We want to add a laser machine that strips the low-emissivity coating off the border of architectural panes, so that the sealant of a double-glazed unit grips bare glass. The buyers are glass plants with upright lines, and we expect to sell about 20 a year. It has to drop into such a line: the lower glass edge runs 580 mm above the floor, and the panes lean back 6 degrees with the coated side facing out. Panes go from 500 x 500 mm up to 6 x 3 m, 6 to 19 mm thick, and the conveyor has to take 200 kg a metre. One pane should be able to wait, one be worked on and one stand finished, all at the same time.

It must strip all four borders, up to 150 mm wide, with an edge that is straight within 1 mm over the full 6 m. Panes should move at 20 m/min or more. When it isn't stripping, getting from one end of the longest pane to the other should take 10 seconds at most. Fume and dust have to be caught where they arise and filtered, and nothing greasy may drip on the coating. We need emergency stops at the operator's place, at both ends and behind the machine, and they must put the laser out at once. The customer supplies the fenced laser cell.

Typical halls give us 21 m of length, 4.8 m of clear height and a floor that is fine with 8 tonnes. Supply is 380 V three-phase, 15 kW. This is a mid-priced machine: cost matters, but not more than the quality of the edge. Use catalogue parts where they do the job, and don't plan on expensive tooling at this volume.

**Design reasoning**

**What the pane asks for**

The largest pane weighs 6 x 3 x 0.019 m x 2,500 kg/m3 = 855 kg. The conveyor rating is harder: 200 kg/m over 6 m is 1,200 kg. At 6 degrees the 855 kg pane presses on the wall with only 855 x 9.81 x sin 6° = 877 N. So the rollers need strength, the wall needs many light supports, and the edge quality depends on how the head is guided.

**Pane still, head moving**

1. *Three places of 6 m.* Waiting, working and finished panes need 18 m. I use six wall modules: four of 3,000 mm and two of 3,230 mm in the middle, with 30 mm gaps, 18,610 mm in all.

2. *The pane stands still while it is stripped.* Driving it past a fixed column would save a 6 m axis, but up to 855 kg would then start and stop on polyurethane rollers, and any slip would show in the stripped edge. A travelling upright moves about 300 kg (estimate) on rails.

3. *The upright is guided and driven at both ends.* With a low rail only, the two blocks stand 200 mm apart and the top of the glass is 3,180 mm above them, so any give at a block grows 16 times. Both carriages therefore get a rail, a rack and a servomotor, run in step. The low carriage is dowelled to the upright and carries its weight. The top one floats on a short cross rail, so the X rails cannot strain each other.

**Carrying glass across the joints**

4. *Rollers.* There are 110, each 80 mm across, at 168 mm pitch in the middle. The end rollers of the modules carry most, 1,962 N/m x (0.168 m + 0.230 m) / 2 = 390 N. Taken 56.5 mm back to the middle of the bearing unit, that is 22 N m, or 28 N/mm² in the 20 mm C45 shaft. The driven shafts see more: at rated motor torque the chain pulls with 55 N m / 0.0305 m = 1,800 N, 55 mm behind the same point. That is 100 N m, or 127 N/mm². End rollers of neighbouring modules are 230 mm apart, so a 500 mm pane always stands on two.

5. *Drive.* One 08B chain and one worm gearmotor serve each module. At 93 rpm the glass moves at 93 x π x 0.08 = 23.4 m/min. Two motors push with 2 x 55 N m / 0.04 m = 2,750 N. Starting 1,200 kg at 0.5 m/s² takes 600 N, and rolling resistance, assumed at 5 %, takes 590 N.

6. *Wall.* 386 bought snap-in wheels sit in 2 mm steel skins. A 6 m pane at its stop leans on 112 of them, about 8 N each.

7. *Datum.* A 31.8 mm acetal pin stops the pane, 22 mm above its lower edge. A milled guide takes the push, so the actuator's rod doesn't. At 2,750 N and 30.5 mm from the guide, the pin sees 27 N/mm², and 49 N/mm² at the motors' peak torque; acetal yields at about 65. The shock of an arriving pane is to be tested. The beam runs past the pane's edge here, and a bare pin would show it 5 mm of acetal even when drawn back. So the pin wears an 8 mm steel cap, and its acetal draws back to 3 mm inside the guide. Straight down the gap round the cap, light can still reach a ring of acetal 0.2 mm wide. The guide is 92 mm long, to shade the pin from light that slants in over the top. The laser fires only when the actuator's encoder shows the pin drawn back.

**A straight edge without a long mill**

8. *Beams.* The rail beams are 120 x 120 x 10 tube on arms at most 1,420 mm apart. With 300 kg at mid-span the low one bends 0.10 mm: 2,943 N x 1,420³ / (48 x 210,000 x 8.4 million mm⁴). The upright is 200 x 100 x 10 tube.

9. *Seats.* The beam halves are over 3.2 m long and the upright is 3.66 m, so milled pads would need a large machine. I press the tubes straight within 1 mm and mould 3 mm seats of steel-filled epoxy on them against a ground master bar. A rib in each long seat locates rail and rack.

**Force at each axis**

| Axis | Needed | Available |
|---|---|---|
| X | 300 kg x 2 m/s² = 600 N, plus friction | 2 x 940 N |
| Y | 34 kg (estimate): 332 N of weight, 68 N to start, about 100 N from the hanging chain and hose | 940 N; brake 3.2 N m x 10 / 0.024 m = 1,333 N |
| Z | 10 kg (estimate), nearly level: 10 N | 720 N |

X and Y use the same type of 750 W motor, 10:1 reducer and 24-tooth module 2 pinion: 300 rpm x π x 48 mm = 754 mm/s. The racks keep the same stiffness over the whole travel, which a 6 m belt would not. Z is a 16 x 5 ball screw.

**Reaching every border**

10. *Field.* The lens centre travels from 1 mm inside one end of a 6 m pane to 1 mm beyond the other, and from 23 mm below the lower edge to 2,977 mm above it. The 175 mm scan field covers a 150 mm border in one pass.

11. *Focus.* Glass of 6 to 19 mm needs 13 mm of the 60 mm stroke. At the inner end of the stroke the fume hood still clears the rollers by 13 mm.

**Light, fume and grease**

12. *Source on the upright.* In the cabinet, its fibre would bend with all three axes. Here it bends only with Y and Z, for 18 kg more moving mass.

13. *Filter on the upright too.* The 46 mm fume hose doesn't fit the 40 mm X energy chain. The blower moves 120 m³/h, which gives 0.033 / (4 x 0.164 x 0.060) = 0.8 m/s round the hood's mouth.

14. *Grease.* A lubricator and felt pinion feed the top rack, and a gutter under its beam is meant to keep drips off the glass.

**Making 20 a year**

- Frames, bases, beams, upright: S235 tube, sawn, drilled in jigs, mostly welded. Long cut edges are brushed by hand.
- Skins, guards, troughs, cabinet, console: laser-cut sheet, bent where needed, powder-coated. Each module has three skins, and long covers come in lengths that fit the laser's table.
- Carriages, slide, focus parts: 6061, milled and anodised. Mating dowel holes are reamed together.
- Roller tyres: TPU moulded onto turned cores. At 2,200 a year this is the one part that earns a mould.
- Bought: rails, racks, reducers, motors, bearing units, chains, optics, laser, filter, controls.

**Cables and stopping**

Cables run from the cabinet behind the wall along trays on the bases, through the X chain, up a duct on the upright and through the Y chain. A safety relay opens the laser's interlock at once, has the axes brake, and removes drive torque 0.5 s later.

**Assembly and service**

1. Level the bases, link them, pin on the wall frames and set the lean with the turnbuckle struts.
2. Fit datum stop, rollers on shims, chains, guards and gearmotors.
3. Splice the rail beams, mould their seats, shim the beams into line on their arms, fit rails and racks.
4. Fit skins, wheels and sensors.
5. Build the upright aside, lower it into the top carriage's blocks and screw it to the low ones.
6. Fit drives, energy chains, source, filter, slide, focus unit and optics.
7. Fit cabinet and console, lay the cables, prove the stop circuit, calibrate.

The filter cartridge lifts out upwards with its dust inside. The chain guards come off from behind, the one at each gearmotor after the gearmotor and its coupling.

**Check against the brief**

| Target | Verdict |
|---|---|
| 580 mm edge height, 6° lean | met: roller tops drawn at 580 mm, wall at 6° |
| 6 x 3 m panes, 6 to 19 mm thick | met: the working place is 6.49 m long, the wall reaches 3.03 m above the glass edge, and focus takes 13 of 60 mm |
| 500 x 500 mm panes | on two rollers or more, but in transit one can lean on a single wheel in each of two rows: to be tested |
| 200 kg/m | not shown: with the load spread evenly, 28 N/mm² in the shafts, 127 N/mm² in the driven ones at rated motor torque and 231 N/mm² at peak. Fatigue at keyseats and press fits, and the bearings' life, must be worked out before release |
| Three panes at once | room for all three, but a finished 6 m pane has only 19 mm to spare between the datum pin and the end of the line: stopping it there to be tested |
| 150 mm border, all edges | met for reach; stripping rate to be tested |
| Edge straight within 1 mm | to be tested |
| 20 m/min | met, 23.4 |
| 6 m in 10 s | met, 8.4 s at 2 m/s² |
| Fume caught and filtered | to be tested |
| No grease on the glass | gutter under the top rack; to be tested |
| Emergency stops | places met: console, both ends, two behind. Laser out at once: not shown until the delays of relay and source are added up and measured |
| 21 m long, 4.8 m high | met: 18.61 m and 4.27 m |
| 8 t | machine about 6.6 t, an estimate: 4.8 t of tube and skins, 1.8 t for all else; three of the largest panes, 2.6 t, bring it to about 9.2 t: missed by 1.2 t. Before release, frames and skins must lose at least that much, to be worked out against their stiffness; floor to be checked |
| 380 V, 15 kW | met: motors, laser, blower and controls add up to 8.7 kW before losses, if these stay under 6.3 kW (58 % efficiency overall): to be checked on the data sheets |
| Mid-priced, no expensive tooling | not costed; the tyre mould and the master bar must be priced too |

Weak spots, all still open:

- The beam passes through the glass and meets wall wheels behind the borders: their life is to be tested. Their polyurethane treads and nylon housings could also catch fire, and so could the TPU roller tyres where the beam runs past the pane's edge. That I don't accept: before release the wheels must change to materials that the beam can't light, even if that costs us the catalogue wheel, and the tyres must change too or be shielded, all proved, together with the capped datum pin and the 0.2 mm ring of acetal behind its cap, at full power behind 6 mm glass and past its edge. The model has neither these changes nor the lighter frames and skins yet: it still shows the catalogue wheels, the unshielded TPU tyres, and the frames and skins at their full weight. Three pane sensors stand 174, 274 and 329 mm before the datum, clear of any 150 mm border, but a program that strips more must spare them.
- Light can pass the wheel windows and the 1 mm skin seams, so the cell must be closed behind the wall too. The buyers have to be asked for that.
- If the mains fail, the X brakes need an estimated 60 mm. At the end of the travel only 50 mm is left, and the buffers, 30 mm long, must take the other 10 mm: to be tested at full speed.
- The low X rack and the Y rack are greased by hand. The top end of the Y rack stands plumb above the foot of the leaning glass, with no gutter, and so do the inner Y rail's top end and the float rail, higher up the pane: whether they drip there is to be tested, and any that does must get a drip tray.

design.py (build123d, millimetres) builds the pieces and their assembly, and ends with product, the parts list, where each made piece names the folder of its shop programs. Part 1 of 6:

FILE: design.py
import math
from collections import defaultdict, namedtuple
from contextlib import contextmanager

from build123d import *


# Pieces of the leaning wall have x along the line, y up the wall from the glass edge, z out of the plane of the wheels.
Tube = namedtuple("Tube", "w h wall r")
Module = namedtuple("Module", "name width post foot rollers keepers rows")
Guide = namedtuple("Guide", "width high waist pitch hole head sink top gap wide long steel bx by thread deep")
Servo = namedtuple("Servo", "flange pilot circle screw shaft reach")
Holes = namedtuple("Holes", "points way d depth pitch blind head sink cone ream", defaults=(0, False, 0, 0, 0, False))
RIGHT, LEFT, UP, DOWN, OUT, IN = (1, 0, 0), (-1, 0, 0), (0, 1, 0), (0, -1, 0), (0, 0, 1), (0, 0, -1)
PITCH = {3: 0.5, 4: 0.7, 5: 0.8, 6: 1, 8: 1.25, 10: 1.5, 12: 1.75, 20: 2.5}  # ISO 261
CLEARANCE = {3: 3.4, 4: 4.5, 5: 5.5, 6: 6.6, 8: 9, 10: 11, 12: 13.5}  # ISO 273
CAP_HEAD = {3: (5.5, 2.5), 4: (7, 3), 5: (8.5, 4), 6: (10, 5), 8: (13, 6), 10: (16, 8), 12: (18, 10)}  # ISO 4762: head, key
BUTTON_HEAD = {4: (7.6, 2.2, 2.5), 5: (9.5, 2.75, 3), 6: (10.5, 3.3, 4)}  # ISO 7380: head, height, key
HEXAGON = {6: (10, 4, 5.2), 8: (13, 5.3, 6.8), 12: (18, 7.5, 10.8), 20: (30, 12.5, 18)}  # ISO 4017 and 4032: flats, head, nut
RUN_OUT = 3  # pitches of drilled hole under a blind thread
LEAD_IN = 0.5
BRUSHED_EDGE, BRUSHED_FROM = 0.3, 33  # the break, and the shortest edge or smallest hole that is drawn with it
WASHER_M8, WASHER_M10 = (16, 8.4, 0, 1.6), (20, 10.5, 0, 2)  # ISO 7089
SMALL_DOWEL, DOWEL = (5, 16), (8, 24)  # ISO 2338: diameter, length; the holes of two made pieces are reamed together
RIVET_NUT_D, RIVET_NUT_HEAD, RIVET_NUT_L, RIVET_NUT_THREAD = 7, 9, 11.5, 6.5  # M5, countersunk


def row(count, pitch, middle=0):
    return [middle + (k - (count - 1) / 2) * pitch for k in range(count)]


def pair(half, middle=0):
    return [middle - half, middle + half]


def grid(xs, ys, zs):
    xs, ys, zs = (v if isinstance(v, (list, tuple)) else [v] for v in (xs, ys, zs))
    return [(x, y, z) for x in xs for y in ys for z in zs]


def clear(m, points, way, depth):
    return Holes(points, way, CLEARANCE[m], depth)


def sunk(m, points, way, depth):
    return Holes(points, way, CLEARANCE[m], depth, head=CAP_HEAD[m][0] + 1, sink=m + 0.4)


def tapped(m, points, way, depth, pitch=None):
    return Holes(points, way, m, depth, pitch or PITCH[m])


def blind(m, points, way, depth):
    return Holes(points, way, m, depth, PITCH[m], True)


def riveted(points, way, depth):
    return Holes(points, way, RIVET_NUT_D, depth, cone=RIVET_NUT_HEAD)


def reamed(dowel, points, way, depth, blind=False):
    return Holes(points, way, dowel[0], depth, blind=blind, ream=True)


# ---- The line
LEAN = 6
GLASS_EDGE = 580
WALL = Location((0, 0, GLASS_EDGE), (90 - LEAN, 0, 0))
MODULE_GAP = 30
OUTER = Module("Outer", 3000, 1305, 1450, 18, 5, [(12, 262)] * 2 + [(8, 408)] * 4 + [(5, 715)] * 2)  # rows from below: wheels, pitch
MIDDLE = Module("Middle", 3230, 1420, 1570, 19, 6, [(11, 303)] * 2 + [(8, 433)] * 3 + [(5, 758)] * 3)
MIDDLE_X = (MIDDLE.width + MODULE_GAP) / 2
NEAR_X = 2 * MIDDLE_X + (OUTER.width + MODULE_GAP) / 2
FAR_X = NEAR_X + OUTER.width + MODULE_GAP
MODULES = [(-FAR_X, OUTER), (-NEAR_X, OUTER), (-MIDDLE_X, MIDDLE), (MIDDLE_X, MIDDLE), (NEAR_X, OUTER), (FAR_X, OUTER)]
X_WORK, Y_WORK = (-5700, 300), (-60, 2940)  # the controller's limits: 6000 by 3000
X_OVERTRAVEL, Y_OVERTRAVEL = 50, 25  # room to stop in, from there past the limit switches to the buffers
X_RANGE, Y_RANGE = (X_WORK[0] - X_OVERTRAVEL, X_WORK[1] + X_OVERTRAVEL), (Y_WORK[0] - Y_OVERTRAVEL, Y_WORK[1] + Y_OVERTRAVEL)
Z_STROKE, DATUM_STROKE = 60, 50

# ---- Bases, level with the floor
BASE = Tube(80, 80, 6, 12)
SLEEPER_Z = 170
SLEEPER_TOP = SLEEPER_Z + BASE.h / 2
SLEEPER_ENDS = (-170, 1380)
FOOT_YS = (-110, 1320)
FOOT_D, FOOT_PAD, FOOT_TOP, FOOT_THREAD = 70, 16, 150, 20
BLOCK_W, BLOCK_T = 60, 30  # tapped block for feet, struts and lifting eyes
LEFT_BLOCK_L = 50  # tapped left-hand, and cut shorter to tell it apart: with it a strut is a turnbuckle, 5 a turn
TIE_Z = SLEEPER_Z + BASE.h
TIE_TOP = TIE_Z + BASE.h / 2
TIE_YS = (250, 1340)
CAP_W, CAP_T, CAP_SCREW_HALF, CAP_SCREW_RISE = 76, 8, 20, 15
BASE_FRONT = SLEEPER_ENDS[0] - CAP_T
LINK_L, LINK_W, LINK_T, LINK_HALF = 160, 56, 8, 50
NUT_PLATE_W, NUT_PLATE_T = 50, 12  # inside the ties, under each link plate
BLOCK_HOLE = tapped(FOOT_THREAD, grid(0, 0, BLOCK_T), IN, BLOCK_T)
CABLE_TRAY_Y, CABLE_TRAY_W, CABLE_TRAY_H, CABLE_TRAY_T = 710, 300, 35, 1
CABLE_TRAY_SCREW_YS = pair(CABLE_TRAY_W / 2 - 12, CABLE_TRAY_Y)
SLEEPER_HOLES = [Holes(grid(0, FOOT_YS, -BASE.h / 2), OUT, 24, BASE.wall), tapped(6, grid(0, CABLE_TRAY_SCREW_YS, BASE.h / 2), IN, BASE.wall)]
CAP_HOLES = tapped(6, grid(pair(CAP_SCREW_HALF), CAP_SCREW_RISE, CAP_T), IN, CAP_T)
LINK_HOLES = Holes(grid(pair(LINK_HALF), 0, LINK_T), IN, 14, LINK_T)
NUT_PLATE_HOLES = tapped(12, grid(pair(LINK_HALF), 0, NUT_PLATE_T), IN, NUT_PLATE_T)

# ---- Wall frames and skins
SKIN_T, SKIN_FRONT = 2, -15
SKIN_BACK = SKIN_FRONT - SKIN_T
SKIN_LOW, SKIN_TOP = 40, 3030
SEAM_X, SEAM_GAP = 500, 1  # three panels a module fit the laser's table
SKIN_SCREW_EDGE = 40
ROW_PITCH, FIRST_ROW = 442, 72
WHEEL_ROWS = [FIRST_ROW] + [FIRST_ROW + ROW_PITCH * (k + 0.5) for k in range(7)]
WHEEL_D, WHEEL_W, WHEEL_PIN = 50, 22, 8
WHEEL_FLANGE, WHEEL_WINDOW, WHEEL_BARB = (86, 50, 3), (62, 34), 0.5
CROSS = Tube(50, 100, 3, 6)
CROSS_Z = SKIN_BACK - CROSS.h / 2
CROSS_YS = [182] + [y - 60 for y in WHEEL_ROWS[2:-1]] + [SKIN_TOP - CROSS.w / 2]  # one between the lowest two rows of wheels, and one beside each row above
EDGE_T, EDGE_LOW = 3, 50
BEAM_STOP_W, BEAM_STOP_T = 40, 3  # shuts the gaps between the modules that the laser passes over, 120 behind its focus
POST = Tube(100, 100, 5, 10)
POST_FRONT = SKIN_BACK - CROSS.h
POST_Z, POST_BACK = POST_FRONT - POST.w / 2, POST_FRONT - POST.w
POST_LOW, PIVOT_Y, PIVOT_D = -345, -290, 20.5
SLEEVE_D, SLEEVE_WALL, SLEEVE_HOLE = 25, 2, 25.25
PIVOT = (WALL * Pos(0, PIVOT_Y, POST_Z)).position
PIVOT_LUG_T, PIVOT_LUG_R, PIVOT_LUG_LAP = 10, 38, 60
PIVOT_PLAYS = (1.5, 0.5, 1.5)  # the middle fork locates the wall frame, the outer ones take up its welding
STRUT, STRUT_L, STRUT_Y = Tube(50, 50, 5, 8), 2350, 2200
STRUT_LUG_T, STRUT_LUG_R, STRUT_LUG_H = 20, 32, 50
ROD_END_D, ROD_END_W, ROD_END_BALL, ROD_END_L = 50, 18, 25, 110
EYE_XS = {"Outer": 840, "Middle": 400, "Beam": 950}
EYE_OUTER, EYE_INNER, EYE_H, EYE_COLLAR = 72, 40, 71, 40  # DIN 580 M20
NAMEPLATE, NAMEPLATE_X, NAMEPLATE_Y = (850, 285, 3), 8810, 2703
TAPE = (820, 25, 1)

# ---- Conveyor
CHAIN_PITCH = 12.7  # ISO 606 08B-1
ROLLER_D, ROLLER_W, ROLLER_END = 80, 50, 100  # the end rollers of two modules are 230 apart, under half of the shortest pane
ROLLER_Y, ROLLER_BACK = -ROLLER_D / 2, -8
CORE_D, CORE_HUB_D, CORE_HUB_L, CORE_BORE = 70, 28, 8, 19.97  # pressed on the knurled end of its shaft
TYRE_EDGE = 1.5
SHAFT_D = 20
UNIT_H, UNIT_L, UNIT_D, UNIT_FOOT, UNIT_FOOT_T, UNIT_HALF, UNIT_RING = 45, 60, 56, 96, 12, 38, 28  # two 6004 bearings in one housing
UNIT_BORE = SHAFT_D - 0.01  # ISO 492
UNIT_Z = SKIN_BACK - UNIT_L / 2
UNIT_SHIM = 2
BED = -UNIT_H - UNIT_SHIM  # the roller beam's top, from the rollers' axes
ROLLER_BEAM = Tube(100, 100, 8, 12)
ROLLER_BEAM_TOP = ROLLER_Y + BED
ROLLER_BEAM_Y = ROLLER_BEAM_TOP - ROLLER_BEAM.w / 2
SPROCKET_N, SPROCKET_PCD, SPROCKET_OD, SPROCKET_T, SPROCKET_HUB, SPROCKET_L = 15, 61.08, 66.2, 7.2, 45, 28  # ISO 606 08B-1
SPROCKET_FRONT = UNIT_Z - UNIT_L / 2 - 1
SPROCKET_BACK = SPROCKET_FRONT - SPROCKET_L
CHAIN_Z = SPROCKET_BACK + SPROCKET_T / 2
CHAIN_ROLLER, CHAIN_PLATE, CHAIN_INNER, CHAIN_W = 8.51, 11.8, 7.75, 17  # ISO 606 08B-1
# The taut run lies under the sprockets, where one guide keeps it in their teeth; the slack run returns above them on a second guide.
CHAIN_GUIDE_W, CHAIN_GUIDE_H, CHAIN_GUIDE_END, CHAIN_GUIDE_NOSE, RETURN_Y = 20, 9, 25, 8, 50  # the chain can sag 1.5, and needs 7 to leave the teeth
KEEPER_W, KEEPER_T, KEEPER_FRONT, KEEPER_TOE = 50, 4, -80, -40
SHOE_R, SHOE_Y, SHOE_STROKE, SHOE_PIN, SHOE_SPAN = 30, 45, 80, 16, 80  # the stroke takes up 2 % of the chain's length
TENSIONER_W, TENSIONER_HALF, TENSIONER_Z, TENSIONER_BOX = 60, 18, -50, (40, -92, -66)  # spring box: wide, back, front
KEY_W, KEY_SEAT, KEY_TOP, KEY_SHORT = 6, 3.5, 12.8, 20  # DIN 6885 for a shaft of 20
GUARD_T, GUARD_BEND, GUARD_LOW, GUARD_TOP, GUARD_LIP, GUARD_SCREW_Y = 2, 2.5, -125, 205, 18, -112  # guards and cheeks shut the chain in all round
GUARD_START, GUARD_END, GUARD_SCREW_XS, GUARD_TOP_SCREW_X, GUARD_HOLE = POST.h / 2 + 2, 180, (75, 160), 130, 32  # from the middle of a post
FRONT_GUARD_ENDS = {"Outer": OUTER.post + GUARD_END, "Middle": MIDDLE.width / 2}  # the outer ones clear the datum pin, the middle ones lap the beam stops
CHEEK_IN = 48  # from the end of a module
DRIVE_X = OUTER.width / 2 - ROLLER_END - OUTER.post  # from the left post to the driven roller
GEAR_PLATE_T, GEAR_PLATE_H, GEAR_PLATE_LAP, GEAR_PLATE_BORE, GEAR_SCREW_HALF = 10, 130, 135, 60, 35
GEAR_FLANGE, GEAR_NECK, GEAR_NECK_D, GEAR_BOX, GEAR_CENTRES, GEAR_JOURNAL = 110, 46, 80, (120, 88), 50, 35  # worm gearbox size 50
JAW_D, JAW_HUB, JAW_ZS = 55, 30, (-130, -208)  # its spider takes up the offset between gearbox and bearing unit
WORM_WHEEL_D, WORM_WHEEL_W = 76, 24
GEAR_MOTOR_D, GEAR_MOTOR_YS = 156, (85, 320)  # IEC 80
GEAR_FACE = POST_BACK - GEAR_PLATE_T
GEAR_MID = GEAR_FACE - GEAR_NECK - GEAR_BOX[1] / 2
SHAFT_FRONT, SHAFT_BACK, DRIVE_SHAFT_BACK = ROLLER_BACK + ROLLER_W, SPROCKET_BACK - 2, JAW_ZS[0] - JAW_HUB
SPROCKET_KEY, JAW_KEY, GEAR_KEY = ((z, KEY_SHORT) for z in (SPROCKET_FRONT - SPROCKET_L / 2, JAW_ZS[0] - JAW_HUB / 2, JAW_ZS[1] + JAW_HUB / 2))  # middle, length
JAW_HOLES = tapped(6, grid(0, JAW_D / 2, (JAW_KEY[0], GEAR_KEY[0])), DOWN, JAW_D / 2 - SHAFT_D / 2 + 1)
UNIT_HOLES = clear(8, grid(pair(UNIT_HALF), UNIT_FOOT_T - UNIT_H, UNIT_Z), DOWN, UNIT_FOOT_T)
SPROCKET_HOLE = tapped(6, grid(SPROCKET_HUB / 2, 0, SPROCKET_FRONT - 11), LEFT, (SPROCKET_HUB - SHAFT_D) / 2)
TENSIONER_HOLES = clear(8, grid(pair(TENSIONER_HALF), BED + UNIT_FOOT_T, TENSIONER_Z), DOWN, UNIT_FOOT_T)
KEEPER_HOLES = [tapped(4, grid(0, RETURN_Y - CHAIN_GUIDE_H, CHAIN_Z), DOWN, KEEPER_T), clear(6, grid(pair(14), BED + KEEPER_T, KEEPER_TOE - 14), DOWN, KEEPER_T)]
GEAR_PLATE_HOLES = Holes(grid(pair(GEAR_SCREW_HALF), pair(GEAR_SCREW_HALF), GEAR_PLATE_T), IN, 11, GEAR_PLATE_T)  # oversize: the gearbox is lined up with the shaft
GEAR_HOLES = tapped(8, grid(pair(GEAR_SCREW_HALF), pair(GEAR_SCREW_HALF), GEAR_FACE), IN, 14)
POST_HOLE = Holes(grid(POST.h / 2, PIVOT_Y, 0), LEFT, SLEEVE_HOLE, POST.h)

# ---- Front covers of the outer modules: sections in y and z above the floor
TRIM_T, TRIM_BEND = 1.5, 6
TRIM_L = 2990  # 10 short of the module for the laser's table
STAKE, STAKE_FRONT, STAKE_L = Tube(40, 40, 5, 8), -53, 260  # the roller guard stands between the rollers and the fume hood's way
SKIRT_LOW, SKIRT_TOP, LID_TOP, APRON_TOP = 100, 250, 358, 565
SKIRT_LINE = [(BASE_FRONT + 20, SKIRT_LOW + TRIM_T), (BASE_FRONT, SKIRT_LOW + TRIM_T), (BASE_FRONT, SKIRT_TOP - TRIM_T), (BASE_FRONT + 50, SKIRT_TOP - TRIM_T)]
LID_LINE = [(BASE_FRONT, SKIRT_TOP + 1), (BASE_FRONT, 305), (STAKE_FRONT, 332), (STAKE_FRONT, LID_TOP)]
APRON_LINE = [(STAKE_FRONT - 20, LID_TOP + 1), (STAKE_FRONT, LID_TOP + 1), (STAKE_FRONT, APRON_TOP)]
LID_SCREW_Z, APRON_SCREW_ZS = 349, [385, 455]
STAKE_HOLES = tapped(5, grid(0, -STAKE.h / 2, [z - SLEEPER_TOP for z in [LID_SCREW_Z] + APRON_SCREW_ZS]), UP, STAKE.wall)
SKIRT_HOLES = Holes(grid([x for s in row(3, OUTER.foot) for x in pair(CAP_SCREW_HALF, s)], BASE_FRONT - TRIM_T, SLEEPER_Z + CAP_SCREW_RISE), UP, 7.5, TRIM_T)
LID_HOLES = Holes(grid(row(3, OUTER.foot), STAKE_FRONT - TRIM_T, LID_SCREW_Z), UP, CLEARANCE[6], TRIM_T)
APRON_HOLES = Holes(grid(row(3, OUTER.foot), STAKE_FRONT - TRIM_T, APRON_SCREW_ZS), UP, CLEARANCE[6], TRIM_T)

# ---- Pane sensors, from the middle of their module, and stop stations
SENSOR_D, SENSOR_L, PANE_SENSOR_Y = 18, 60, 240  # M18 x 1 barrel
ENTRY_SENSORS, DATUM_SENSORS = [1590], [1295, 1350, 1450]  # entry; slow-down, creep, arrival and exit, inside the stripped border of the smallest pane
ARRIVAL_ASIDE, ARRIVAL_BACK = 60, 80  # the arrival sensor stands before a post
END_SENSORS = [1420]  # an outer conveyor stops its pane here until the next one, or the next machine, is free
STATION_Y, STATION, STATION_EAR, STATION_PAD_T = 800, (70, 70, 50), (14, 4), 8  # ear: long, thick
STATION_HOLES = clear(4, grid(pair(22), pair((STATION[1] + STATION_EAR[0]) / 2), STATION_EAR[1]), IN, STATION_EAR[1])
STATION_PAD_HOLES = tapped(4, [(x, y, 0) for x, y, _ in STATION_HOLES.points], IN, STATION_PAD_T)

# ---- Datum stop, from the axis of its pin
DATUM_X, DATUM_Y = 3270, 22  # its face lies under the lens at the end of X, and so low that no pane rears on it
DATUM_W, DATUM_ZS, DATUM_ROD = 50, (-165, -328), 16
DATUM_FOOT, DATUM_PAD_T = (90, 60), 8
DATUM_BORE, DATUM_TIP_D, DATUM_TIP_L, FLOAT_D, FLOAT_L = 32, 31.8, 107, 24, 30
DATUM_CAP_D, DATUM_CAP_T, DATUM_CAP_NECK = 31.4, 8, 17.8  # steel: with the pin drawn back, cap and guide keep the laser off the acetal, all but a ring 0.2 wide down the gap
DATUM_GUIDE_W, DATUM_GUIDE_ZS, DATUM_GUIDE_TOE, DATUM_GUIDE_FOOT = 52, (-113, -21), -72, 20  # it takes the pane's push; a floating joint keeps that off the rod
DATUM_BED = ROLLER_BEAM_TOP - DATUM_Y
DATUM_BEAM_STOP_LOW = 44  # it laps the top of the guide
DATUM_PAD_Z = DATUM_ZS[0] - DATUM_FOOT[1] / 2
DATUM_PAD_HOLES = tapped(6, grid(-DATUM_W / 2, pair(35), pair(18, DATUM_PAD_Z)), LEFT, DATUM_PAD_T)
DATUM_HOLES = clear(6, [(x + 8, y, z) for x, y, z in DATUM_PAD_HOLES.points], LEFT, 8)
DATUM_GUIDE_HOLES = clear(10, grid((-62, -43), DATUM_BED + DATUM_GUIDE_FOOT, pair(13, sum(DATUM_GUIDE_ZS) / 2)), DOWN, DATUM_GUIDE_FOOT)
DATUM_TIP_HOLE = Holes(grid(0, 0, DATUM_TIP_L), IN, CLEARANCE[8], DATUM_TIP_L, head=18, sink=41)
DATUM_CAP_HOLE = Holes(grid(0, 0, DATUM_TIP_L + DATUM_CAP_T), IN, CLEARANCE[8], 48, head=13.8, sink=45)  # the neck ends 1 short of the tip's seat, so the cap's rim clamps
FLOAT_HOLE = tapped(8, grid(0, 0, FLOAT_L), IN, 14)

# ---- Guides, racks and servo drives, to their makers' sizes
RAIL_30 = Guide(28, 26, 20.5, 80, 9, 14, 12, 45, 6, 60, 97.4, 70, 40, 40, 8, 10)
RAIL_20 = Guide(20, 17.5, 14.6, 60, 6, 9.5, 8.5, 30, 4.6, 44, 77.5, 50.5, 36, 32, 5, 7)
RAIL_15 = Guide(15, 15, 11, 60, 4.5, 7.5, 5.3, 28, 4.3, 34, 61.4, 39.4, 26, 26, 4, 5)
X_RAIL_L, Y_RAIL_L = 6410, 3320
Z_RAIL_L, FLOAT_RAIL_L = 220, 230
GEAR_MODULE, PINION_TEETH, PRESSURE_ANGLE, BACKLASH = 2, 24, 20, 0.2
PINION_R = GEAR_MODULE * PINION_TEETH / 2
RACK_W, RACK_BACK, RACK_SCREW, PINION_LIFT = 24, 22, 13, 2
RACK_PITCH = 20 * math.pi * GEAR_MODULE  # a screw to every 20 teeth, as the racks are sold
PINION_HUB, PINION_L, PINION_KEY = 38, 36, 24
PINION_HOLE = tapped(6, grid(PINION_HUB / 2, 0, (RACK_W + PINION_L) / 2), LEFT, (PINION_HUB - SHAFT_D) / 2)
X_RACK_TEETH, Y_RACK_TEETH = 1000, 500
SERVO_750, SERVO_200 = Servo(80, 70, 90, 6, 19, 35), Servo(60, 50, 70, 5, 14, 30)
X_MOTOR_L, Y_MOTOR_L, Z_MOTOR_L, SERVO_FLANGE_T, SERVO_PLUG = 160, 160, 100, 8, 16
REDUCER_FLANGE, REDUCER_FLANGE_T, REDUCER_D, REDUCER_CIRCLE, REDUCER_L, REDUCER_BORE = 90, 10, 80, 100, 85, 40
REDUCER_HALF = REDUCER_CIRCLE / 2 / math.sqrt(2)
REDUCER_HOLES = clear(6, grid(pair(REDUCER_HALF), pair(REDUCER_HALF), REDUCER_FLANGE_T), IN, REDUCER_FLANGE_T)
REDUCER_MOTOR_HOLES = tapped(6, grid(pair(SERVO_750.circle / 2), 0, REDUCER_L) + grid(0, pair(SERVO_750.circle / 2), REDUCER_L), IN, 14)
BUFFER_D, BUFFER_L, SMALL_BUFFER_D = 30, 30, 15
SWITCH_D, X_SWITCH_L, Y_SWITCH_L, SWITCH_GAP = 12, 60, 45, 1.5  # M12 x 1 barrels
GLAND_D, GLAND_PITCH, GLAND_THREAD, GLAND_H = 12, 1.5, 8, 22  # EN 62444


def rail_xs(guide, length):
    return row(int((length - guide.head) // guide.pitch) + 1, guide.pitch)


def rail_holes(guide, length):
    return Holes(grid(rail_xs(guide, length), 0, guide.high), IN, guide.hole, guide.high, head=guide.head, sink=guide.sink)


def block_holes(guide):
    return tapped(guide.thread, grid(pair(guide.bx / 2), pair(guide.by / 2), guide.top), IN, guide.deep)


def rack_xs(teeth):
    return row(round(teeth * math.pi * GEAR_MODULE / RACK_PITCH), RACK_PITCH)


def rack_holes(teeth):
    return Holes(grid(rack_xs(teeth), -RACK_SCREW, RACK_W), IN, 7, RACK_W, head=11, sink=7)


def servo_holes(servo):
    half = servo.circle / 2 / math.sqrt(2)
    return clear(servo.screw, grid(pair(half), pair(half), SERVO_FLANGE_T), IN, SERVO_FLANGE_T)


# ---- Rail beams
ARM, ARM_SCREW_HALF, ARM_HOLE, ARM_ACCESS = Tube(140, 80, 5, 10), 42, 13.5, 24
ROOT_PLATE_T, ROOT_PLATE_RIM = 12, 10  # a low arm is wider than its post: a plate between them carries its webs
SHIM_W, SHIM_T = 36, 3
BEAM = Tube(120, 120, 10, 15)
# No mill in the shop takes the beams or the upright. Their seats are moulded on in steel-filled epoxy against a ground master bar,
# which takes up the tube's bow, twist and hollow and leaves a rib whose flanks locate rail and rack
SEAT_T, RIB_H = 3, 3
X_FACE = 150
BEAM_SEAT = BEAM.h / 2 + SEAT_T
X_FACES = {"Top": X_FACE - RAIL_30.top, "Low": X_FACE}
BEAM_ZS = {name: face - BEAM_SEAT for name, face in X_FACES.items()}
TOP_BEAM_Y, LOW_BEAM_Y = SKIN_TOP + ARM.h + SHIM_T + BEAM.w / 2, -200
X_ENDS = {"Top": (TOP_BEAM_Y, 1), "Low": (LOW_BEAM_Y, -1)}  # middle, side of the rack
ARM_YS = {name: y - SHIM_T - (BEAM.w + ARM.h) / 2 for name, (y, _) in X_ENDS.items()}
ARM_ZS, ARM_SCREW_ZS = {"Top": (POST_BACK, 40), "Low": (POST_FRONT + ROOT_PLATE_T, 140)}, {"Top": [22], "Low": pair(27, BEAM_ZS["Low"])}  # the fume hood passes the top arms
BEAM_END, BEAM_OVERHANG = 3230, 3380
X_RAIL_OFF, X_RACK_OFF = -20, 42  # from the top beam's middle; the lower beam is its mirror image
X_RACK_MID = -35
X_RIB = (X_RAIL_OFF + RAIL_30.width / 2, X_RACK_OFF - RACK_BACK)
ARM_XS = [x for m in pair(MIDDLE_X) for x in row(3, MIDDLE.post, m)]
SPLICE_T, SPLICE_W, SPLICE_DROP, SPLICE_LINE, SPLICE_FRONT = 12, 116, 108, -85, -10  # bolts and dowels stand below and behind the beam
END_PLATE_T, END_PLATE_FRONT = 12, 140
CARRIAGE_T = 20
X_BUFFER_H = RAIL_30.top + CARRIAGE_T / 2
STOP_L, STOP_W, STOP_H, STOP_PITCH = 90, 40, 70, 17
TOP_STOP_X, X_STOP_OFF = -BEAM_END - STOP_L / 2, X_RIB[0] - STOP_W / 2
SPLICE_HOLES = clear(12, [(SPLICE_T, 38, SPLICE_LINE), (SPLICE_T, SPLICE_LINE, SPLICE_LINE), (SPLICE_T, SPLICE_LINE, -30)], LEFT, SPLICE_T)
SPLICE_DOWELS = reamed(DOWEL, [(SPLICE_T, 8, SPLICE_LINE), (SPLICE_T, SPLICE_LINE, -58)], LEFT, SPLICE_T)
END_PLATE_HOLE = tapped(8, grid(-END_PLATE_T / 2, X_STOP_OFF, BEAM_SEAT + X_BUFFER_H), RIGHT, END_PLATE_T)
X_SWITCH_XS, X_SWITCH_Y = pair(3208), -32  # the low carriage covers them 42 before its buffers; it stops in 21
GUTTER_L, GUTTER_T, GUTTER_DROP, GUTTER_ZS, GUTTER_SCREW_Z = 1610, 1, 12, (0, 26, 100), 10  # it keeps the top rack's grease off the glass
GUTTER_BEND = 3
GUTTER_XS = row(4, GUTTER_L + SEAM_GAP)
GUTTER_HOLES = clear(6, grid(row(4, 500), -BEAM.w / 2 - GUTTER_T, GUTTER_SCREW_Z), UP, GUTTER_T)

# ---- Travelling beam, x from the middle of its carriages
GANTRY_X = 2700
CARRIAGE_L, CARRIAGE_YS, CARRIAGE_R = 400, {1: (-60, 165), -1: (-120, 60)}, 10  # top, low
CARRIAGE_STEP = 6  # beside its blocks a carriage is shorter by the overtravel
GABLE_TOP, GABLE_SLOPE, GABLE_END = 80, 45, -30  # the low carriage rises to a peak over its motor, and falls again to behind the upright
OILER_D, OILER_H = 50, 70
FELT_X, FELT_AXLE, FELT_THREAD = -40, 12, 10
FLOAT_YS = (0, 100)  # the top carriage slides up and down the upright, so the two X rails do not strain each other
FLOAT_RAIL_Y = TOP_BEAM_Y + sum(FLOAT_YS) / 2
X_BLOCK_HALF, X_PINION_X = 100, -100
CARRIAGE_Z = X_FACE + RAIL_30.top
UPRIGHT, UPRIGHT_ENDS, Y_FACE = Tube(200, 100, 10, 15), (-320, 3340), 70
UPRIGHT_SEAT, UPRIGHT_BACK = UPRIGHT.h / 2 + SEAT_T, -UPRIGHT.w / 2 - SEAT_T
UPRIGHT_X, UPRIGHT_Z = Y_FACE - UPRIGHT_SEAT, CARRIAGE_Z + CARRIAGE_T - UPRIGHT_BACK
UPRIGHT_LEFT = UPRIGHT_X - UPRIGHT.h / 2
BUFFER_PLATE_T, BUFFER_PLATE_FRONT, BUFFER_POST_Z = 20, 183, 163  # the low left buffer reaches past the gable to the upright
BUFFER_POST_OFF, BUFFER_PLATE_NECK = -34, 100  # the gable clears the plate over the whole stroke of the buffer
BUFFER_POST_L = BEAM_END + GANTRY_X + X_RANGE[0] + UPRIGHT_LEFT - BUFFER_L
BUFFER_PLATE_HOLE = clear(8, grid(BUFFER_PLATE_T / 2, BUFFER_POST_OFF, BUFFER_POST_Z), LEFT, BUFFER_PLATE_T)
BUFFER_POST_HOLES = [blind(8, grid(0, 0, 0), OUT, 14), blind(8, grid(0, 0, BUFFER_POST_L), IN, 14)]
BACK_SEATS = {"Carriage seat": [LOW_BEAM_Y + y for y in CARRIAGE_YS[-1]], "Float rail seat": pair(FLOAT_RAIL_L / 2, FLOAT_RAIL_Y)}
UPRIGHT_SCREW_HALF, UPRIGHT_SCREW_YS, UPRIGHT_DOWEL_YS = 22, (-100, -25, 40), (-100, 40)
Y_RAIL_HALF, Y_RAIL_MID, Y_RACK_OFF, Y_RACK_MID = 65, 1560, -15, 1735
Y_RIB = (RAIL_20.width / 2 - Y_RAIL_HALF, Y_RACK_OFF - RACK_BACK)
Y_STOP_OFF = Y_RIB[0] - STOP_W / 2
DUCT, DUCT_TOP = Tube(40, 60, 2, 3), 3665
DUCT_LOW = -595  # ends just above the floor
DUCT_Z = UPRIGHT_Z + (UPRIGHT.w + DUCT.w) / 2
DUCT_SCREW_YS = row(5, 850, 1480)
BLOWER_LEAD_Y = 380
DUCT_LANES = {"scanner": (22, -8, -220, 2680), "head board": (13, -8, -211, 2660), "Z motor": (5, -8, -202, 2640), "laser control": (-4, -8, -193, 1780),
              "laser interlock": (-11, -8, -185, 1760), "extractor": (-18, -8, -177, BLOWER_LEAD_Y),
              "top X motor": (20, 8, -218, 3070), "Y motor": (6, 8, -204, 2705), "source": (-8, 8, -190, 1820)}  # x, z, y in, y out
DUCT_WINDOWS = [(-232, -150), pair(20, BLOWER_LEAD_Y), (1735, 1835), (2620, 2720), (3050, 3085)]  # notches in its left side, open toward the lid
DUCT_BARB, DUCT_CAP = 0.5, 3
TROUGH_X, TROUGH_W, TROUGH_ENDS = -160, 156, (-60, 2750)
TROUGH_Z, TROUGH_H, TROUGH_T, TROUGH_WINDOW = 350, 45, 2, (120, 110, 2660)  # window: wide, high, middle
TROUGH_BEND = 6
Y_CHAIN_W, Y_CHAIN_T, Y_CHAIN_R, Y_CHAIN_TOP, Y_BEND_Y = 140, 62, 150, 2580, 67
Y_CHAIN_Z = TROUGH_Z + TROUGH_T + Y_CHAIN_T / 2
LINK_PITCH, LINK_SIDE, LINK_BAR, CHAIN_END, CHAIN_SCREW_HALF = 62, 6, 6, 30, 45
X_TAIL, Y_TAIL = 205, 75  # straight links between bend and moving end: half the travel that is left, and the bracket
HANGER_T, HANGER_W, HANGER_LEG, HANGER_YS, HANGER_SCREW_ZS = 5, 60, 90, (300, 1300, 2540), (275, 315)
SHELF_T, SHELF_BEND, SHELF_LEG, SHELF_ZS, SHELF_ROOT, SHELF_REACH = 6, 8, 140, (75, 340), 230, 190
SHELF_SCREW_YS, SHELF_SCREW_ZS = (-45, -120), (250, 320)
GUSSET_Z, GUSSET_EDGE = sum(SHELF_SCREW_ZS) / 2, 12
STAY_T, STAY_LEG, STAY_REACH = 4, 50, 130
SOURCE_Y, SOURCE_H, RIDER_W, RIDER_OFF, RIDER_FOOT = 1550, 340, 100, -138, 12
RIDER_LEAD_X = TROUGH_X + TROUGH_W / 2 + 9  # cables pass between trough and upright
# The fume goes down through a cartridge filter on a shelf, and out through the blower under it; the cartridge lifts out with the dust inside.
FILTER_Y, FILTER_OFF, FILTER_Z = 520, TROUGH_X - UPRIGHT_LEFT, 240
FILTER_D, FILTER_H, FILTER_WALL, FILTER_FOOT_T, FILTER_PILOT, FILTER_SCREW_HALF = 150, 450, 2, 10, 70, 62
FILTER_BAND, FILTER_LID_H, FILTER_INLET_H = (156, 16), 35, 70  # clamp band: across, high
CARTRIDGE_D, CARTRIDGE_BORE, CARTRIDGE_L, CARTRIDGE_RIM = 130, 75, 400, 4
FILTER_SHELF_BACK, FILTER_SHELF_REACH = 140, 205
BLOWER_D, BLOWER_SHELL_H, BLOWER_MOTOR_D, BLOWER_H, BLOWER_WALL = 145, 70, 120, 165, 3
BLOWER_PORT, BLOWER_INLET_L, BLOWER_OUTLET_L, BLOWER_EAR_D, BLOWER_EAR_T, BLOWER_PLUG = 44, 14, 100, 18, 8, 24
FILTER_HOLES = tapped(6, grid(pair(FILTER_SCREW_HALF), pair(FILTER_SCREW_HALF), 0), OUT, FILTER_FOOT_T)
BLOWER_HOLES = clear(6, grid(0, 86, -BLOWER_EAR_T) + grid(pair(35), -80, -BLOWER_EAR_T), OUT, BLOWER_EAR_T)
FILTER_SHELF_HOLES = [kind(6, [(FILTER_OFF + x, -SHELF_T, FILTER_Z - y) for x, y, _ in holes.points], UP, SHELF_T) for kind, holes in ((clear, FILTER_HOLES), (tapped, BLOWER_HOLES))]
X_PINION_Y = X_RACK_OFF + PINION_R
DUCT_HOLES = clear(6, grid(0, DUCT_SCREW_YS, DUCT.wall - DUCT.w / 2), IN, DUCT.wall)
TROUGH_HOLES = clear(6, grid(pair(CHAIN_SCREW_HALF), Y_CHAIN_TOP - 85, 0), OUT, TROUGH_T)
HANGER_HOLES = clear(8, grid(-HANGER_T, 0, HANGER_SCREW_ZS), RIGHT, HANGER_T)
SHELF_HOLES = [clear(8, grid(-SHELF_T, SHELF_SCREW_YS, SHELF_SCREW_ZS), RIGHT, SHELF_T), clear(6, grid(pair(32, RIDER_OFF), -SHELF_T, (SHELF_ZS[0] + 25, SHELF_ZS[1] - 25)), UP, SHELF_T)]
STAY_HOLES = [clear(10, grid(-STAY_T, STAY_LEG - 18, SHELF_SCREW_ZS), RIGHT, STAY_T), Holes(grid(18 - STAY_REACH, STAY_T, SHELF_SCREW_ZS), DOWN, 7.5, STAY_T)]
SOURCE_HOLES = [tapped(6, [(x, 0, z) for x, _, z in SHELF_HOLES[1].points], UP, RIDER_FOOT), tapped(6, [(x, SOURCE_H, z) for x, _, z in STAY_HOLES[1].points], DOWN, RIDER_FOOT + 2)]

# ---- X energy chain and its tray, level with the floor
TRAY_ENDS, TRAY_LOW, TRAY_TOP, TRAY_NOSE_R = (-3150, 2480), 150, 265, 45
TRAY_BEND = 6
TRAY_EYE_X, TRAY_EYE_W, TRAY_EYE_ZS = -3020, 70, (120, 260)
BEARER_D, TRAY_EYE_T, TRAY_EYE_PLAY, BEARER_GAP = 20, 4, 2, 0.25  # the tray's left end lies on a bar from the first sleeper, and its eye keeps it there
BEARER_Z, BEARER_L = TRAY_LOW - BEARER_D / 2, 280
TRAY_SEAM = -400  # in two lengths for the laser's table
TRAY_T, TRAY_W, TRAY_WINDOW = 3, 265, (-805, 180, 88)  # window: middle, long, high
X_CHAIN_W, X_CHAIN_T, X_CHAIN_R, X_CHAIN_START, X_BEND_X, X_CHAIN_PAD = 112, 40, 100, -640, 2360, 4
X_CHAIN_Y, X_CHAIN_Z = BASE_FRONT - TRAY_T - X_CHAIN_PAD - X_CHAIN_T / 2, TRAY_LOW + TRAY_T + 0.5 + X_CHAIN_W / 2
TOW_T, TOW_BEND, TOW_XS, TOW_LEG_W, TOW_FRONT, TOW_SCREW_YS = 6, 8, (2145, 2545), 45, -425, (-85, -55)
TOW_X = TOW_XS[1] - TOW_LEG_W / 2
TRAY_SEATS = [TRAY_EYE_X] + [s for m in pair(MIDDLE_X) for s in row(3, MIDDLE.foot, m) if TRAY_ENDS[0] < s < TRAY_ENDS[1]]
TRAY_BRACKET_REACH = TRAY_EYE_X + MIDDLE_X + MIDDLE.foot
TRAY_BRACKET_HOLES = tapped(6, grid(pair(CAP_SCREW_HALF, TRAY_BRACKET_REACH), CAP_SCREW_RISE, CAP_T), IN, CAP_T)
TRAY_HOLES = [Holes(grid([x for s in TRAY_SEATS for x in pair(CAP_SCREW_HALF, s)], BASE_FRONT - TRAY_T, SLEEPER_Z + CAP_SCREW_RISE), UP, 7.5, TRAY_T),
              clear(6, grid(X_CHAIN_START + 85, BASE_FRONT, pair(30, X_CHAIN_Z)), DOWN, TRAY_T)]
WALL_IN = tuple((WALL * Pos(IN)).position - WALL.position)
TOW_HOLES = [clear(6, [tuple((WALL * Pos(TOW_X, LOW_BEAM_Y + y, CARRIAGE_Z + CARRIAGE_T + TOW_T)).position) for y in TOW_SCREW_YS], WALL_IN, TOW_T),
             clear(6, grid(X_BEND_X - X_TAIL + CHAIN_END / 2, pair(9, X_CHAIN_Y - 2 * X_CHAIN_R), X_CHAIN_Z + X_CHAIN_W / 2 + TOW_T), IN, TOW_T)]

# ---- Head: x from the slide plate's outer face, y from the focus screw, z from the middle of its stroke
SLIDE_T = 15
HEAD_AT = (Y_FACE + RAIL_20.top + SLIDE_T, 85, 440)
COVER_T, COVER_XS, COVER_YS, COVER_CUT = 2, (-195, 260), (-40, 270), (25, 120)
COVER_FRONT, COVER_BACK, COVER_LEFT_BACK, COVER_NOTCH = 307, -175, 22, (238, 205)  # notch for the chain's cables: top, back
SLIDE_YS, SLIDE_ZS, SLIDE_STEP, SLIDE_R = (-135, COVER_YS[1] - COVER_T), (-220, COVER_FRONT - COVER_T), (160, -170), 8
SLIDE_WINDOW = (165, Y_CHAIN_Z + 2 * Y_CHAIN_R - HEAD_AT[2], 154, 60)  # y, z, high, wide
Y_BLOCK_YS, Y_PINION_Y = (-45, 115), 205
Y_SWITCH_X, Y_SWITCH_YS = RAIL_20.high + SWITCH_GAP - RAIL_20.top - SLIDE_T, (-122, 192)  # they see a Y rail, and open where it ends, 22 before the buffers; the slide stops in 13
Y_RAIL_ZS = pair(Y_RAIL_HALF, UPRIGHT_Z - HEAD_AT[2])
Y_PINION_Z = UPRIGHT_Z + Y_RACK_OFF + PINION_R - HEAD_AT[2]
Y_BUFFER_H = RAIL_20.top + SLIDE_T / 2
Y_STOP_YS = (HEAD_AT[1] + SLIDE_YS[0] + Y_RANGE[0] - BUFFER_L - STOP_L / 2, HEAD_AT[1] + SLIDE_STEP[0] + Y_RANGE[1] + BUFFER_L + STOP_L / 2)
RISER_W, RISER_H, Z_RAIL_HALF, Z_BLOCK_HALF = 20, 30, 75, 40
SCREW_X, SCREW_D, SCREW_LEAD, SCREW_L = 32, 16, 5, 150
SCREW_JOURNAL, SCREW_DRIVE, SCREW_TAIL = (12, 36), (10, 15), (10, 11)  # diameter, length
NUT_D, NUT_L, NUT_FLANGE, NUT_FLANGE_T, NUT_FLATS, NUT_CIRCLE = 28, 50, 48, 10, 40, 38  # DIN 69051 16 x 5
PEDESTAL_W, PEDESTAL_T, PEDESTAL_H, MOTOR_PEDESTAL_H, PEDESTAL_HALF = 100, 20, 56, 64, 42
TAIL_Z, FIXED_Z, MOTOR_PEDESTAL_Z = -(SCREW_L + PEDESTAL_T) / 2, (SCREW_L + PEDESTAL_T) / 2, 152
TAIL_BEARING = (10, 26, 8, 15.1)  # 6000: bore, outside, width, inner ring
SUPPORT_D, SUPPORT_FLANGE, SUPPORT_FLANGE_T, SUPPORT_CIRCLE, SUPPORT_RING = 36, 44, 10, 44, 19  # FK12
SUPPORT_HALF = SUPPORT_CIRCLE / 2 / math.sqrt(2)
COUPLING_D, COUPLING_ZS = 32, (113, 149)
FOCUS_X = RISER_H + RAIL_15.top
FOCUS_T, FOCUS_YS, FOCUS_L = 12, (-105, 100), 150
FOCUS_FACE = FOCUS_X + FOCUS_T
NUT_BLOCK = (50, 80, 30)
HOLDER_L, HOLDER_W, HOLDER_YS, HOLDER_BORE = 130, 100, (10, 50), 45
COLLAR_D, COLLAR_W, COLLAR_CIRCLE, COLLAR_SLIT = 73, 19, 59, 2
OPTIC_X, LENS_Y = 140, -48
SCANNER = (120, 115, 114)
SCANNER_PLUG = (OPTIC_X, -20, SCANNER[2] / 2 + 30)
LENS_D, LENS_L, LENS_THREAD = 119.6, 78, 85  # M85 x 1
ISOLATOR_D, ISOLATOR_L = HOLDER_BORE - 0.03, 130
HOOD_W, HOOD_WALL, HOOD_ZS, HOOD_SCREW_HALF = 164, 2, (-355, -77), 55  # its mouth stands 60 from the glass, where the scan field is 150 wide
HOOD_PLATE_T, HOOD_PLATE_HOLE, HOOD_PILLAR_HALF = 10, 130, 50  # clean air is drawn in round the lens, and keeps the fume off its window
HOOD_PILLAR_L = -SCANNER[2] / 2 - HOOD_ZS[1]
HOSE_BORE, HOSE_D, HOSE_R, HOOD_PORT_AT, ELBOW_R, ELBOW_H, ELBOW_L, ELBOW_NUT = 40, 46, 140, (48, -200), 30, 45, 65, (46, 5)  # port: x, z
HOSE_Z = Y_CHAIN_Z - 2 * HOSE_R - 2
HOSE_CLIP_YS, HOSE_CLIP_D, HOSE_CLIP_W, HOSE_CLIP_LUGS = (1480, 2150), 54, 20, (84, 4)  # they keep the hose off the glass; lugs: across, thick
HOSE_CLIP_REACH = UPRIGHT_Z - UPRIGHT.w / 2 - HOSE_Z
HOSE_CLIP_HOLES = tapped(8, grid(0, HOSE_CLIP_YS, -UPRIGHT.w / 2), OUT, UPRIGHT.wall)
SENSOR_PLATE, SENSOR_PLATE_Z, SENSOR_Y, SENSOR_FACE = (32, 30, 6), -315, 14, -345
SENSOR_XS = pair((HOOD_W + SENSOR_PLATE[0]) / 2, OPTIC_X)  # edge, distance
PEDESTAL_DOWEL_HALF, DOWEL_DEPTH, DOWEL_PROUD, DIAMOND_D, DIAMOND_LAND, DIAMOND_W = 15, 8, 6, 4.94, 0.8, 3.5
CHAIN_BAR = (30, 20)
CHAIN_BAR_Y, CHAIN_BAR_Z = Y_BEND_Y + Y_TAIL - CHAIN_END / 2 - HEAD_AT[1], Y_CHAIN_Z + 2 * Y_CHAIN_R + (Y_CHAIN_T + CHAIN_BAR[1]) / 2 - HEAD_AT[2]
CHAIN_BAR_L = HEAD_AT[0] - SLIDE_T - TROUGH_X + Y_CHAIN_W / 2
BOARD, BOARD_AT, BOARD_EDGE, BOARD_SPACER = (80, 60, 1.6), (170, 120), 5, 10
BOARD_SOCKETS = {"controller": (-10, 20), "lower limit": (21, 20), "distance": (-21, -20), "edge": (0, -20), "upper limit": (21, -20)}
COVER_SCREW_YS, COVER_SCREW_ZS = (0, 230), (-40, 200)
STOP_HOLES = [Holes(grid(row(3, STOP_PITCH), 0, STOP_H), IN, CLEARANCE[8], STOP_H, head=14, sink=24),
              blind(8, grid(STOP_L / 2, 0, X_BUFFER_H), LEFT, 14), blind(8, grid(-STOP_L / 2, 0, Y_BUFFER_H), RIGHT, 14)]
BOARD_HOLES = Holes(grid(pair(BOARD[0] / 2 - BOARD_EDGE), pair(BOARD[1] / 2 - BOARD_EDGE), BOARD[2]), IN, 3.2, BOARD[2])
CHAIN_BAR_HOLES = [blind(6, grid(0, pair(7.5), 0), LEFT, 14), clear(5, grid(pair(CHAIN_SCREW_HALF, Y_CHAIN_W / 2 - CHAIN_BAR_L), 0, CHAIN_BAR[1] / 2), IN, CHAIN_BAR[1])]
SLIDE_HOLES = {
    "guide blocks": sunk(5, grid(0, [y for b in Y_BLOCK_YS for y in pair(RAIL_20.bx / 2, b)], [z for r in Y_RAIL_ZS for z in pair(RAIL_20.by / 2, r)]), LEFT, SLIDE_T),
    "chain bar": sunk(6, [(0, CHAIN_BAR_Y + y, CHAIN_BAR_Z) for _, y, _ in CHAIN_BAR_HOLES[0].points], LEFT, SLIDE_T),
    "reducer and pedestals": tapped(6, grid(0, pair(REDUCER_HALF, Y_PINION_Y), pair(REDUCER_HALF, Y_PINION_Z)) + grid(0, pair(PEDESTAL_HALF), (TAIL_Z, FIXED_Z, MOTOR_PEDESTAL_Z)), LEFT, SLIDE_T),
    "focus rails": tapped(4, grid(0, pair(Z_RAIL_HALF), rail_xs(RAIL_15, Z_RAIL_L)), LEFT, SLIDE_T),
    "board": blind(3, [(0, BOARD_AT[0] + x, BOARD_AT[1] + y) for x, y, _ in BOARD_HOLES.points], LEFT, 7),
    "dowels": reamed(SMALL_DOWEL, grid(0, pair(PEDESTAL_DOWEL_HALF), (TAIL_Z, FIXED_Z, MOTOR_PEDESTAL_Z)), LEFT, SLIDE_T),
    "limit switches": tapped(SWITCH_D, grid(0, Y_SWITCH_YS, Y_RAIL_ZS[1]), LEFT, SLIDE_T, 1)}
SLIDE_EDGE_HOLES = [blind(4, grid(-SLIDE_T / 2, COVER_SCREW_YS, SLIDE_ZS[1]), IN, 10), blind(4, grid(-SLIDE_T / 2, SLIDE_YS[1], COVER_SCREW_ZS), DOWN, 10)]
COVER_HOLES = Holes(grid(-SLIDE_T / 2, COVER_SCREW_YS, COVER_FRONT), IN, 5, COVER_T)
COVER_LID_HOLES = Holes(grid(-SLIDE_T / 2, COVER_YS[1], COVER_SCREW_ZS), DOWN, 5, COVER_T)
RISER_HOLES = clear(4, grid(rail_xs(RAIL_15, Z_RAIL_L), 0, RISER_H), IN, RISER_H)
Z_BUFFER_Y = 32
NUT_HOLES = clear(5, [(NUT_CIRCLE / 2 * math.sin(math.radians(a)), NUT_CIRCLE / 2 * math.cos(math.radians(a)), NUT_BLOCK[2] / 2 + NUT_FLANGE_T) for a in (0, 45, 135, 180, 225, 315)], IN, NUT_FLANGE_T)
NUT_BLOCK_HOLES = [blind(5, [(x, y, NUT_BLOCK[2] / 2) for x, y, _ in NUT_HOLES.points], IN, 12), blind(5, grid(FOCUS_X - SCREW_X, pair(30), 0), LEFT, 12)]
SUPPORT_HOLES = clear(4, grid(pair(SUPPORT_HALF), pair(SUPPORT_HALF), PEDESTAL_T / 2 + SUPPORT_FLANGE_T), IN, SUPPORT_FLANGE_T)
HOLDER_MID = sum(HOLDER_YS) / 2

FOCUS_HOLES = {
    "guide blocks": sunk(4, grid(FOCUS_FACE, [y for r in pair(Z_RAIL_HALF) for y in pair(RAIL_15.by / 2, r)], [z for b in pair(Z_BLOCK_HALF) for z in pair(RAIL_15.bx / 2, b)]), LEFT, FOCUS_T),
    "nut block": sunk(5, [(FOCUS_FACE, y, z) for _, y, z in NUT_BLOCK_HOLES[1].points], LEFT, FOCUS_T),
    "holder": sunk(6, grid(FOCUS_X, HOLDER_MID, pair(22)), RIGHT, FOCUS_T),
    "dowels": reamed(SMALL_DOWEL, grid(FOCUS_FACE, HOLDER_MID, pair(40)), LEFT, FOCUS_T)}
COLLAR_HOLES = sunk(6, grid(0, pair(COLLAR_CIRCLE / 2), COLLAR_W), IN, COLLAR_W)
HOLDER_HOLES = {
    "scanner": clear(6, grid(pair(45, OPTIC_X), HOLDER_YS[1], pair(38)), DOWN, HOLDER_YS[1] - HOLDER_YS[0]),
    "collar": blind(6, grid(OPTIC_X, HOLDER_YS[1], pair(COLLAR_CIRCLE / 2)), DOWN, 15),
    "plate": blind(6, [(FOCUS_FACE, y, z) for _, y, z in FOCUS_HOLES["holder"].points], RIGHT, 13)}
HOLDER_DOWELS = [reamed(SMALL_DOWEL, FOCUS_HOLES["dowels"].points, RIGHT, DOWEL_DEPTH, blind=True), reamed(SMALL_DOWEL, grid(pair(45, OPTIC_X), HOLDER_YS[0], 0), UP, 12, blind=True)]
SCANNER_HOLES = [tapped(6, [(x, HOLDER_YS[0], z) for x, _, z in HOLDER_HOLES["scanner"].points], DOWN, 12), tapped(LENS_THREAD, grid(OPTIC_X, LENS_Y, -SCANNER[2] / 2), OUT, 10, 1),
                 tapped(4, grid(pair(HOOD_PILLAR_HALF, OPTIC_X), pair(HOOD_PILLAR_HALF, LENS_Y), -SCANNER[2] / 2), OUT, 10)]
HOOD_HOLES = clear(4, grid(pair(HOOD_SCREW_HALF), HOOD_W / 2, HOOD_ZS[1] - HOOD_PLATE_T / 2), DOWN, HOOD_WALL)
HOOD_PORT = Holes(grid(HOOD_PORT_AT[0], HOOD_W / 2, HOOD_PORT_AT[1]), DOWN, HOSE_BORE + 0.5, HOOD_WALL)
HOOD_PLATE_HOLES = [clear(4, grid(pair(HOOD_PILLAR_HALF), pair(HOOD_PILLAR_HALF), HOOD_ZS[1]), IN, HOOD_PLATE_T)] + [
    blind(4, [(x, side * (y - HOOD_WALL), z) for x, y, z in HOOD_HOLES.points], (0, -side, 0), 10) for side in (1, -1)]
SENSOR_PLATE_HOLE = tapped(SENSOR_D, grid(0, 0, 0), OUT, SENSOR_PLATE[2], 1)

# ---- Console, level with the floor
CONSOLE_X = 1500
CONSOLE_Y = -1450
COLUMN_W, COLUMN_FACE, COLUMN_TOP = 480, 330, 1045
COLUMN_D, COLUMN_T, NECK_HOLE, CORD_HOLE, CORD_Z = 400, 3, 60, 25, 60
PLINTH_T, ANCHOR_HOLE, ANCHOR_HALF = 8, 14, 140  # the column's floor takes four M12 anchors, reached through the low door
DOOR_W, DOOR_T, LOW_DOOR, HIGH_DOOR = 260, 2, (12, 490), (520, 910)
DOOR_LAP, DOOR_SCREW = 30, 14
LAMP_ZS, LAMP_T = (912, 975), 8
VENT_D, VENT_Z, VENT_HOLE = 145, 630, 116
PULT_W, PULT_H, PULT_R, PULT_CUT, PULT_BORDER = 510, 465, 90, 85, 16
PULT_D, PULT_T, PULT_PLATE, PULT_WINDOW = 140, 2, 4, (400, 380)
SCREEN, SCREEN_Y, SCREEN_WINDOW = (310, 215, 5), 245, (282, 187)
BUTTON_Y, BUTTON_XS, STOP_BUTTON_X, KEY_SWITCH_AT = 105, (-120, -65, -10, 45), 120, (105, 390)
BUTTON_D, BUTTON_HOLE = 22, 22.3  # IEC 60947-5-1
BUTTON_NECK, CONTACTS, MAIN_CONTACTS = 16, (30, 31), (48, 50)  # blocks: wide, deep
NECK_HOLES = tapped(6, grid(pair(110), pair(35), PLINTH_T), IN, PLINTH_T)
RIM_HOLES = clear(6, [(x, PULT_T, y) for x, y, _ in NECK_HOLES.points if x > 0], DOWN, PULT_T)
FACE_POINTS = grid(pair(218), (120, 250, 380), PULT_PLATE)
FRAME_HOLES, FACE_HOLES = tapped(4, FACE_POINTS, IN, PULT_PLATE), clear(4, FACE_POINTS, IN, PULT_PLATE)
SCREEN_HOLES = clear(4, grid(pair(148), pair(85), SCREEN[2]), IN, SCREEN[2])
FACE_SCREEN_HOLES = tapped(4, [(x, y + SCREEN_Y, PULT_PLATE) for x, y, _ in SCREEN_HOLES.points], IN, PULT_PLATE)
LAMP_HOLES = clear(5, grid(pair(DOOR_W / 2 - DOOR_SCREW), sum(LAMP_ZS) / 2, LAMP_T), IN, LAMP_T)

# ---- Cabinet behind the wall: x across, y up, z toward its door
CABINET_AT, CABINET, CABINET_T, CABINET_LIP = (930, TIE_YS[1] + BASE.w / 2, 650), (800, 1000, 300), 2, 30
LEG_HALF, LEG_L, LEG_SCREW_YS = 340, 1360, (60, 960)
LEDGE = (50, 30, 20)  # the cabinet rests on two while it is screwed on
PANEL, PANEL_LIFT, PANEL_STUD, PANEL_STUD_YS = (730, 960, 4), 12, (8, 30), (230, 880)
HINGE_D, HINGE_L, HINGE_PIN, HINGE_YS, DOOR_RETURN = 16, 50, (8, 25), (180, 820), 18
PANEL_FACE = CABINET_T + PANEL_LIFT + PANEL[2]
ENTRY_Z, ENTRY_WAYS, ENTRY_PITCH, ENTRY_BORE, ENTRY_WINDOW = 240, 35, 20, 16, (710, 26)
SIDE_FAN, SIDE_SWITCH = (200, 150), (700, 150)  # y, z
DOOR_VENTS = (9, 40, 90, 6, 880)  # slots, pitch, long, wide, y
SERVO_DRIVE, SERVO_DRIVES = (55, 170, 165), grid(row(4, 85, -150), 830, PANEL_FACE)
LASER_SUPPLY, LASER_SUPPLY_AT = (130, 170, 165), (195, 830, PANEL_FACE)
INVERTER, INVERTERS = (72, 150, 135), grid(row(6, 105), 570, PANEL_FACE)
DIN_W, DIN_H, DIN_L, DIN_YS = 35, 7.5, 640, (330, 150)  # EN 60715
DIN_UNITS = {"Control breaker": (-295, 0, (18, 85, 72)), "Breaker": (-255, 0, (54, 85, 72)), "Contactor": (-190, 0, (45, 80, 90)), "Safety relay": (-85, 0, (45, 100, 115)),
             "Control supply": (0, 0, (60, 125, 115)), "Motion controller": (170, 0, (180, 100, 80)), "Terminal row": (0, 1, (630, 50, 48))}  # x, rail, size
EARTH_AT, SHELL_EARTH_AT, DOOR_EARTH_AT = (-200, 60), (60, 110), (-290, 60)
EARTH_RING, EARTH_LUG_L, STUD_D, STUD_L = (11, 6.4, 0, 0.8), 20, 6, 12
PLUG_D, PLUG_L = 70, 150  # IEC 60309, 32 A
CABINET_SCREWS = grid(pair(LEG_HALF), LEG_SCREW_YS, CABINET_T)
LIP_POINTS = grid(pair(CABINET[0] / 2 - 16), (60, 500, 940), CABINET[2])
PANEL_STUDS = Holes(grid(pair(LEG_HALF), PANEL_STUD_YS, CABINET_T), IN, PANEL_STUD[0], CABINET_T)
CABINET_HOLES = [clear(10, CABINET_SCREWS, IN, CABINET_T), riveted(LIP_POINTS, IN, CABINET_T), PANEL_STUDS]
CABINET_DOOR_HOLES = Holes([(x, y, CABINET_T) for x, y, _ in LIP_POINTS], IN, CLEARANCE[6], CABINET_T)
EARTH_HOLES = {"panel": Holes(grid(*EARTH_AT, PANEL[2]), IN, STUD_D, PANEL[2]), "shell": Holes(grid(-CABINET[0] / 2, *SHELL_EARTH_AT), RIGHT, STUD_D, CABINET_T),
               "door": Holes(grid(*DOOR_EARTH_AT, CABINET_T), IN, STUD_D, CABINET_T)}
LEG_HOLES = tapped(8, grid(0, BASE.w / 2, [CABINET_AT[2] + y - TIE_TOP for y in LEG_SCREW_YS]), DOWN, BASE.wall)
DIN_HOLES = clear(4, grid(pair(DIN_L / 2 - 15), 0, 1), IN, 1)


def ear_holes(size):
    return clear(4, grid(0, pair(size[1] / 2 + 9), 4), IN, 4)
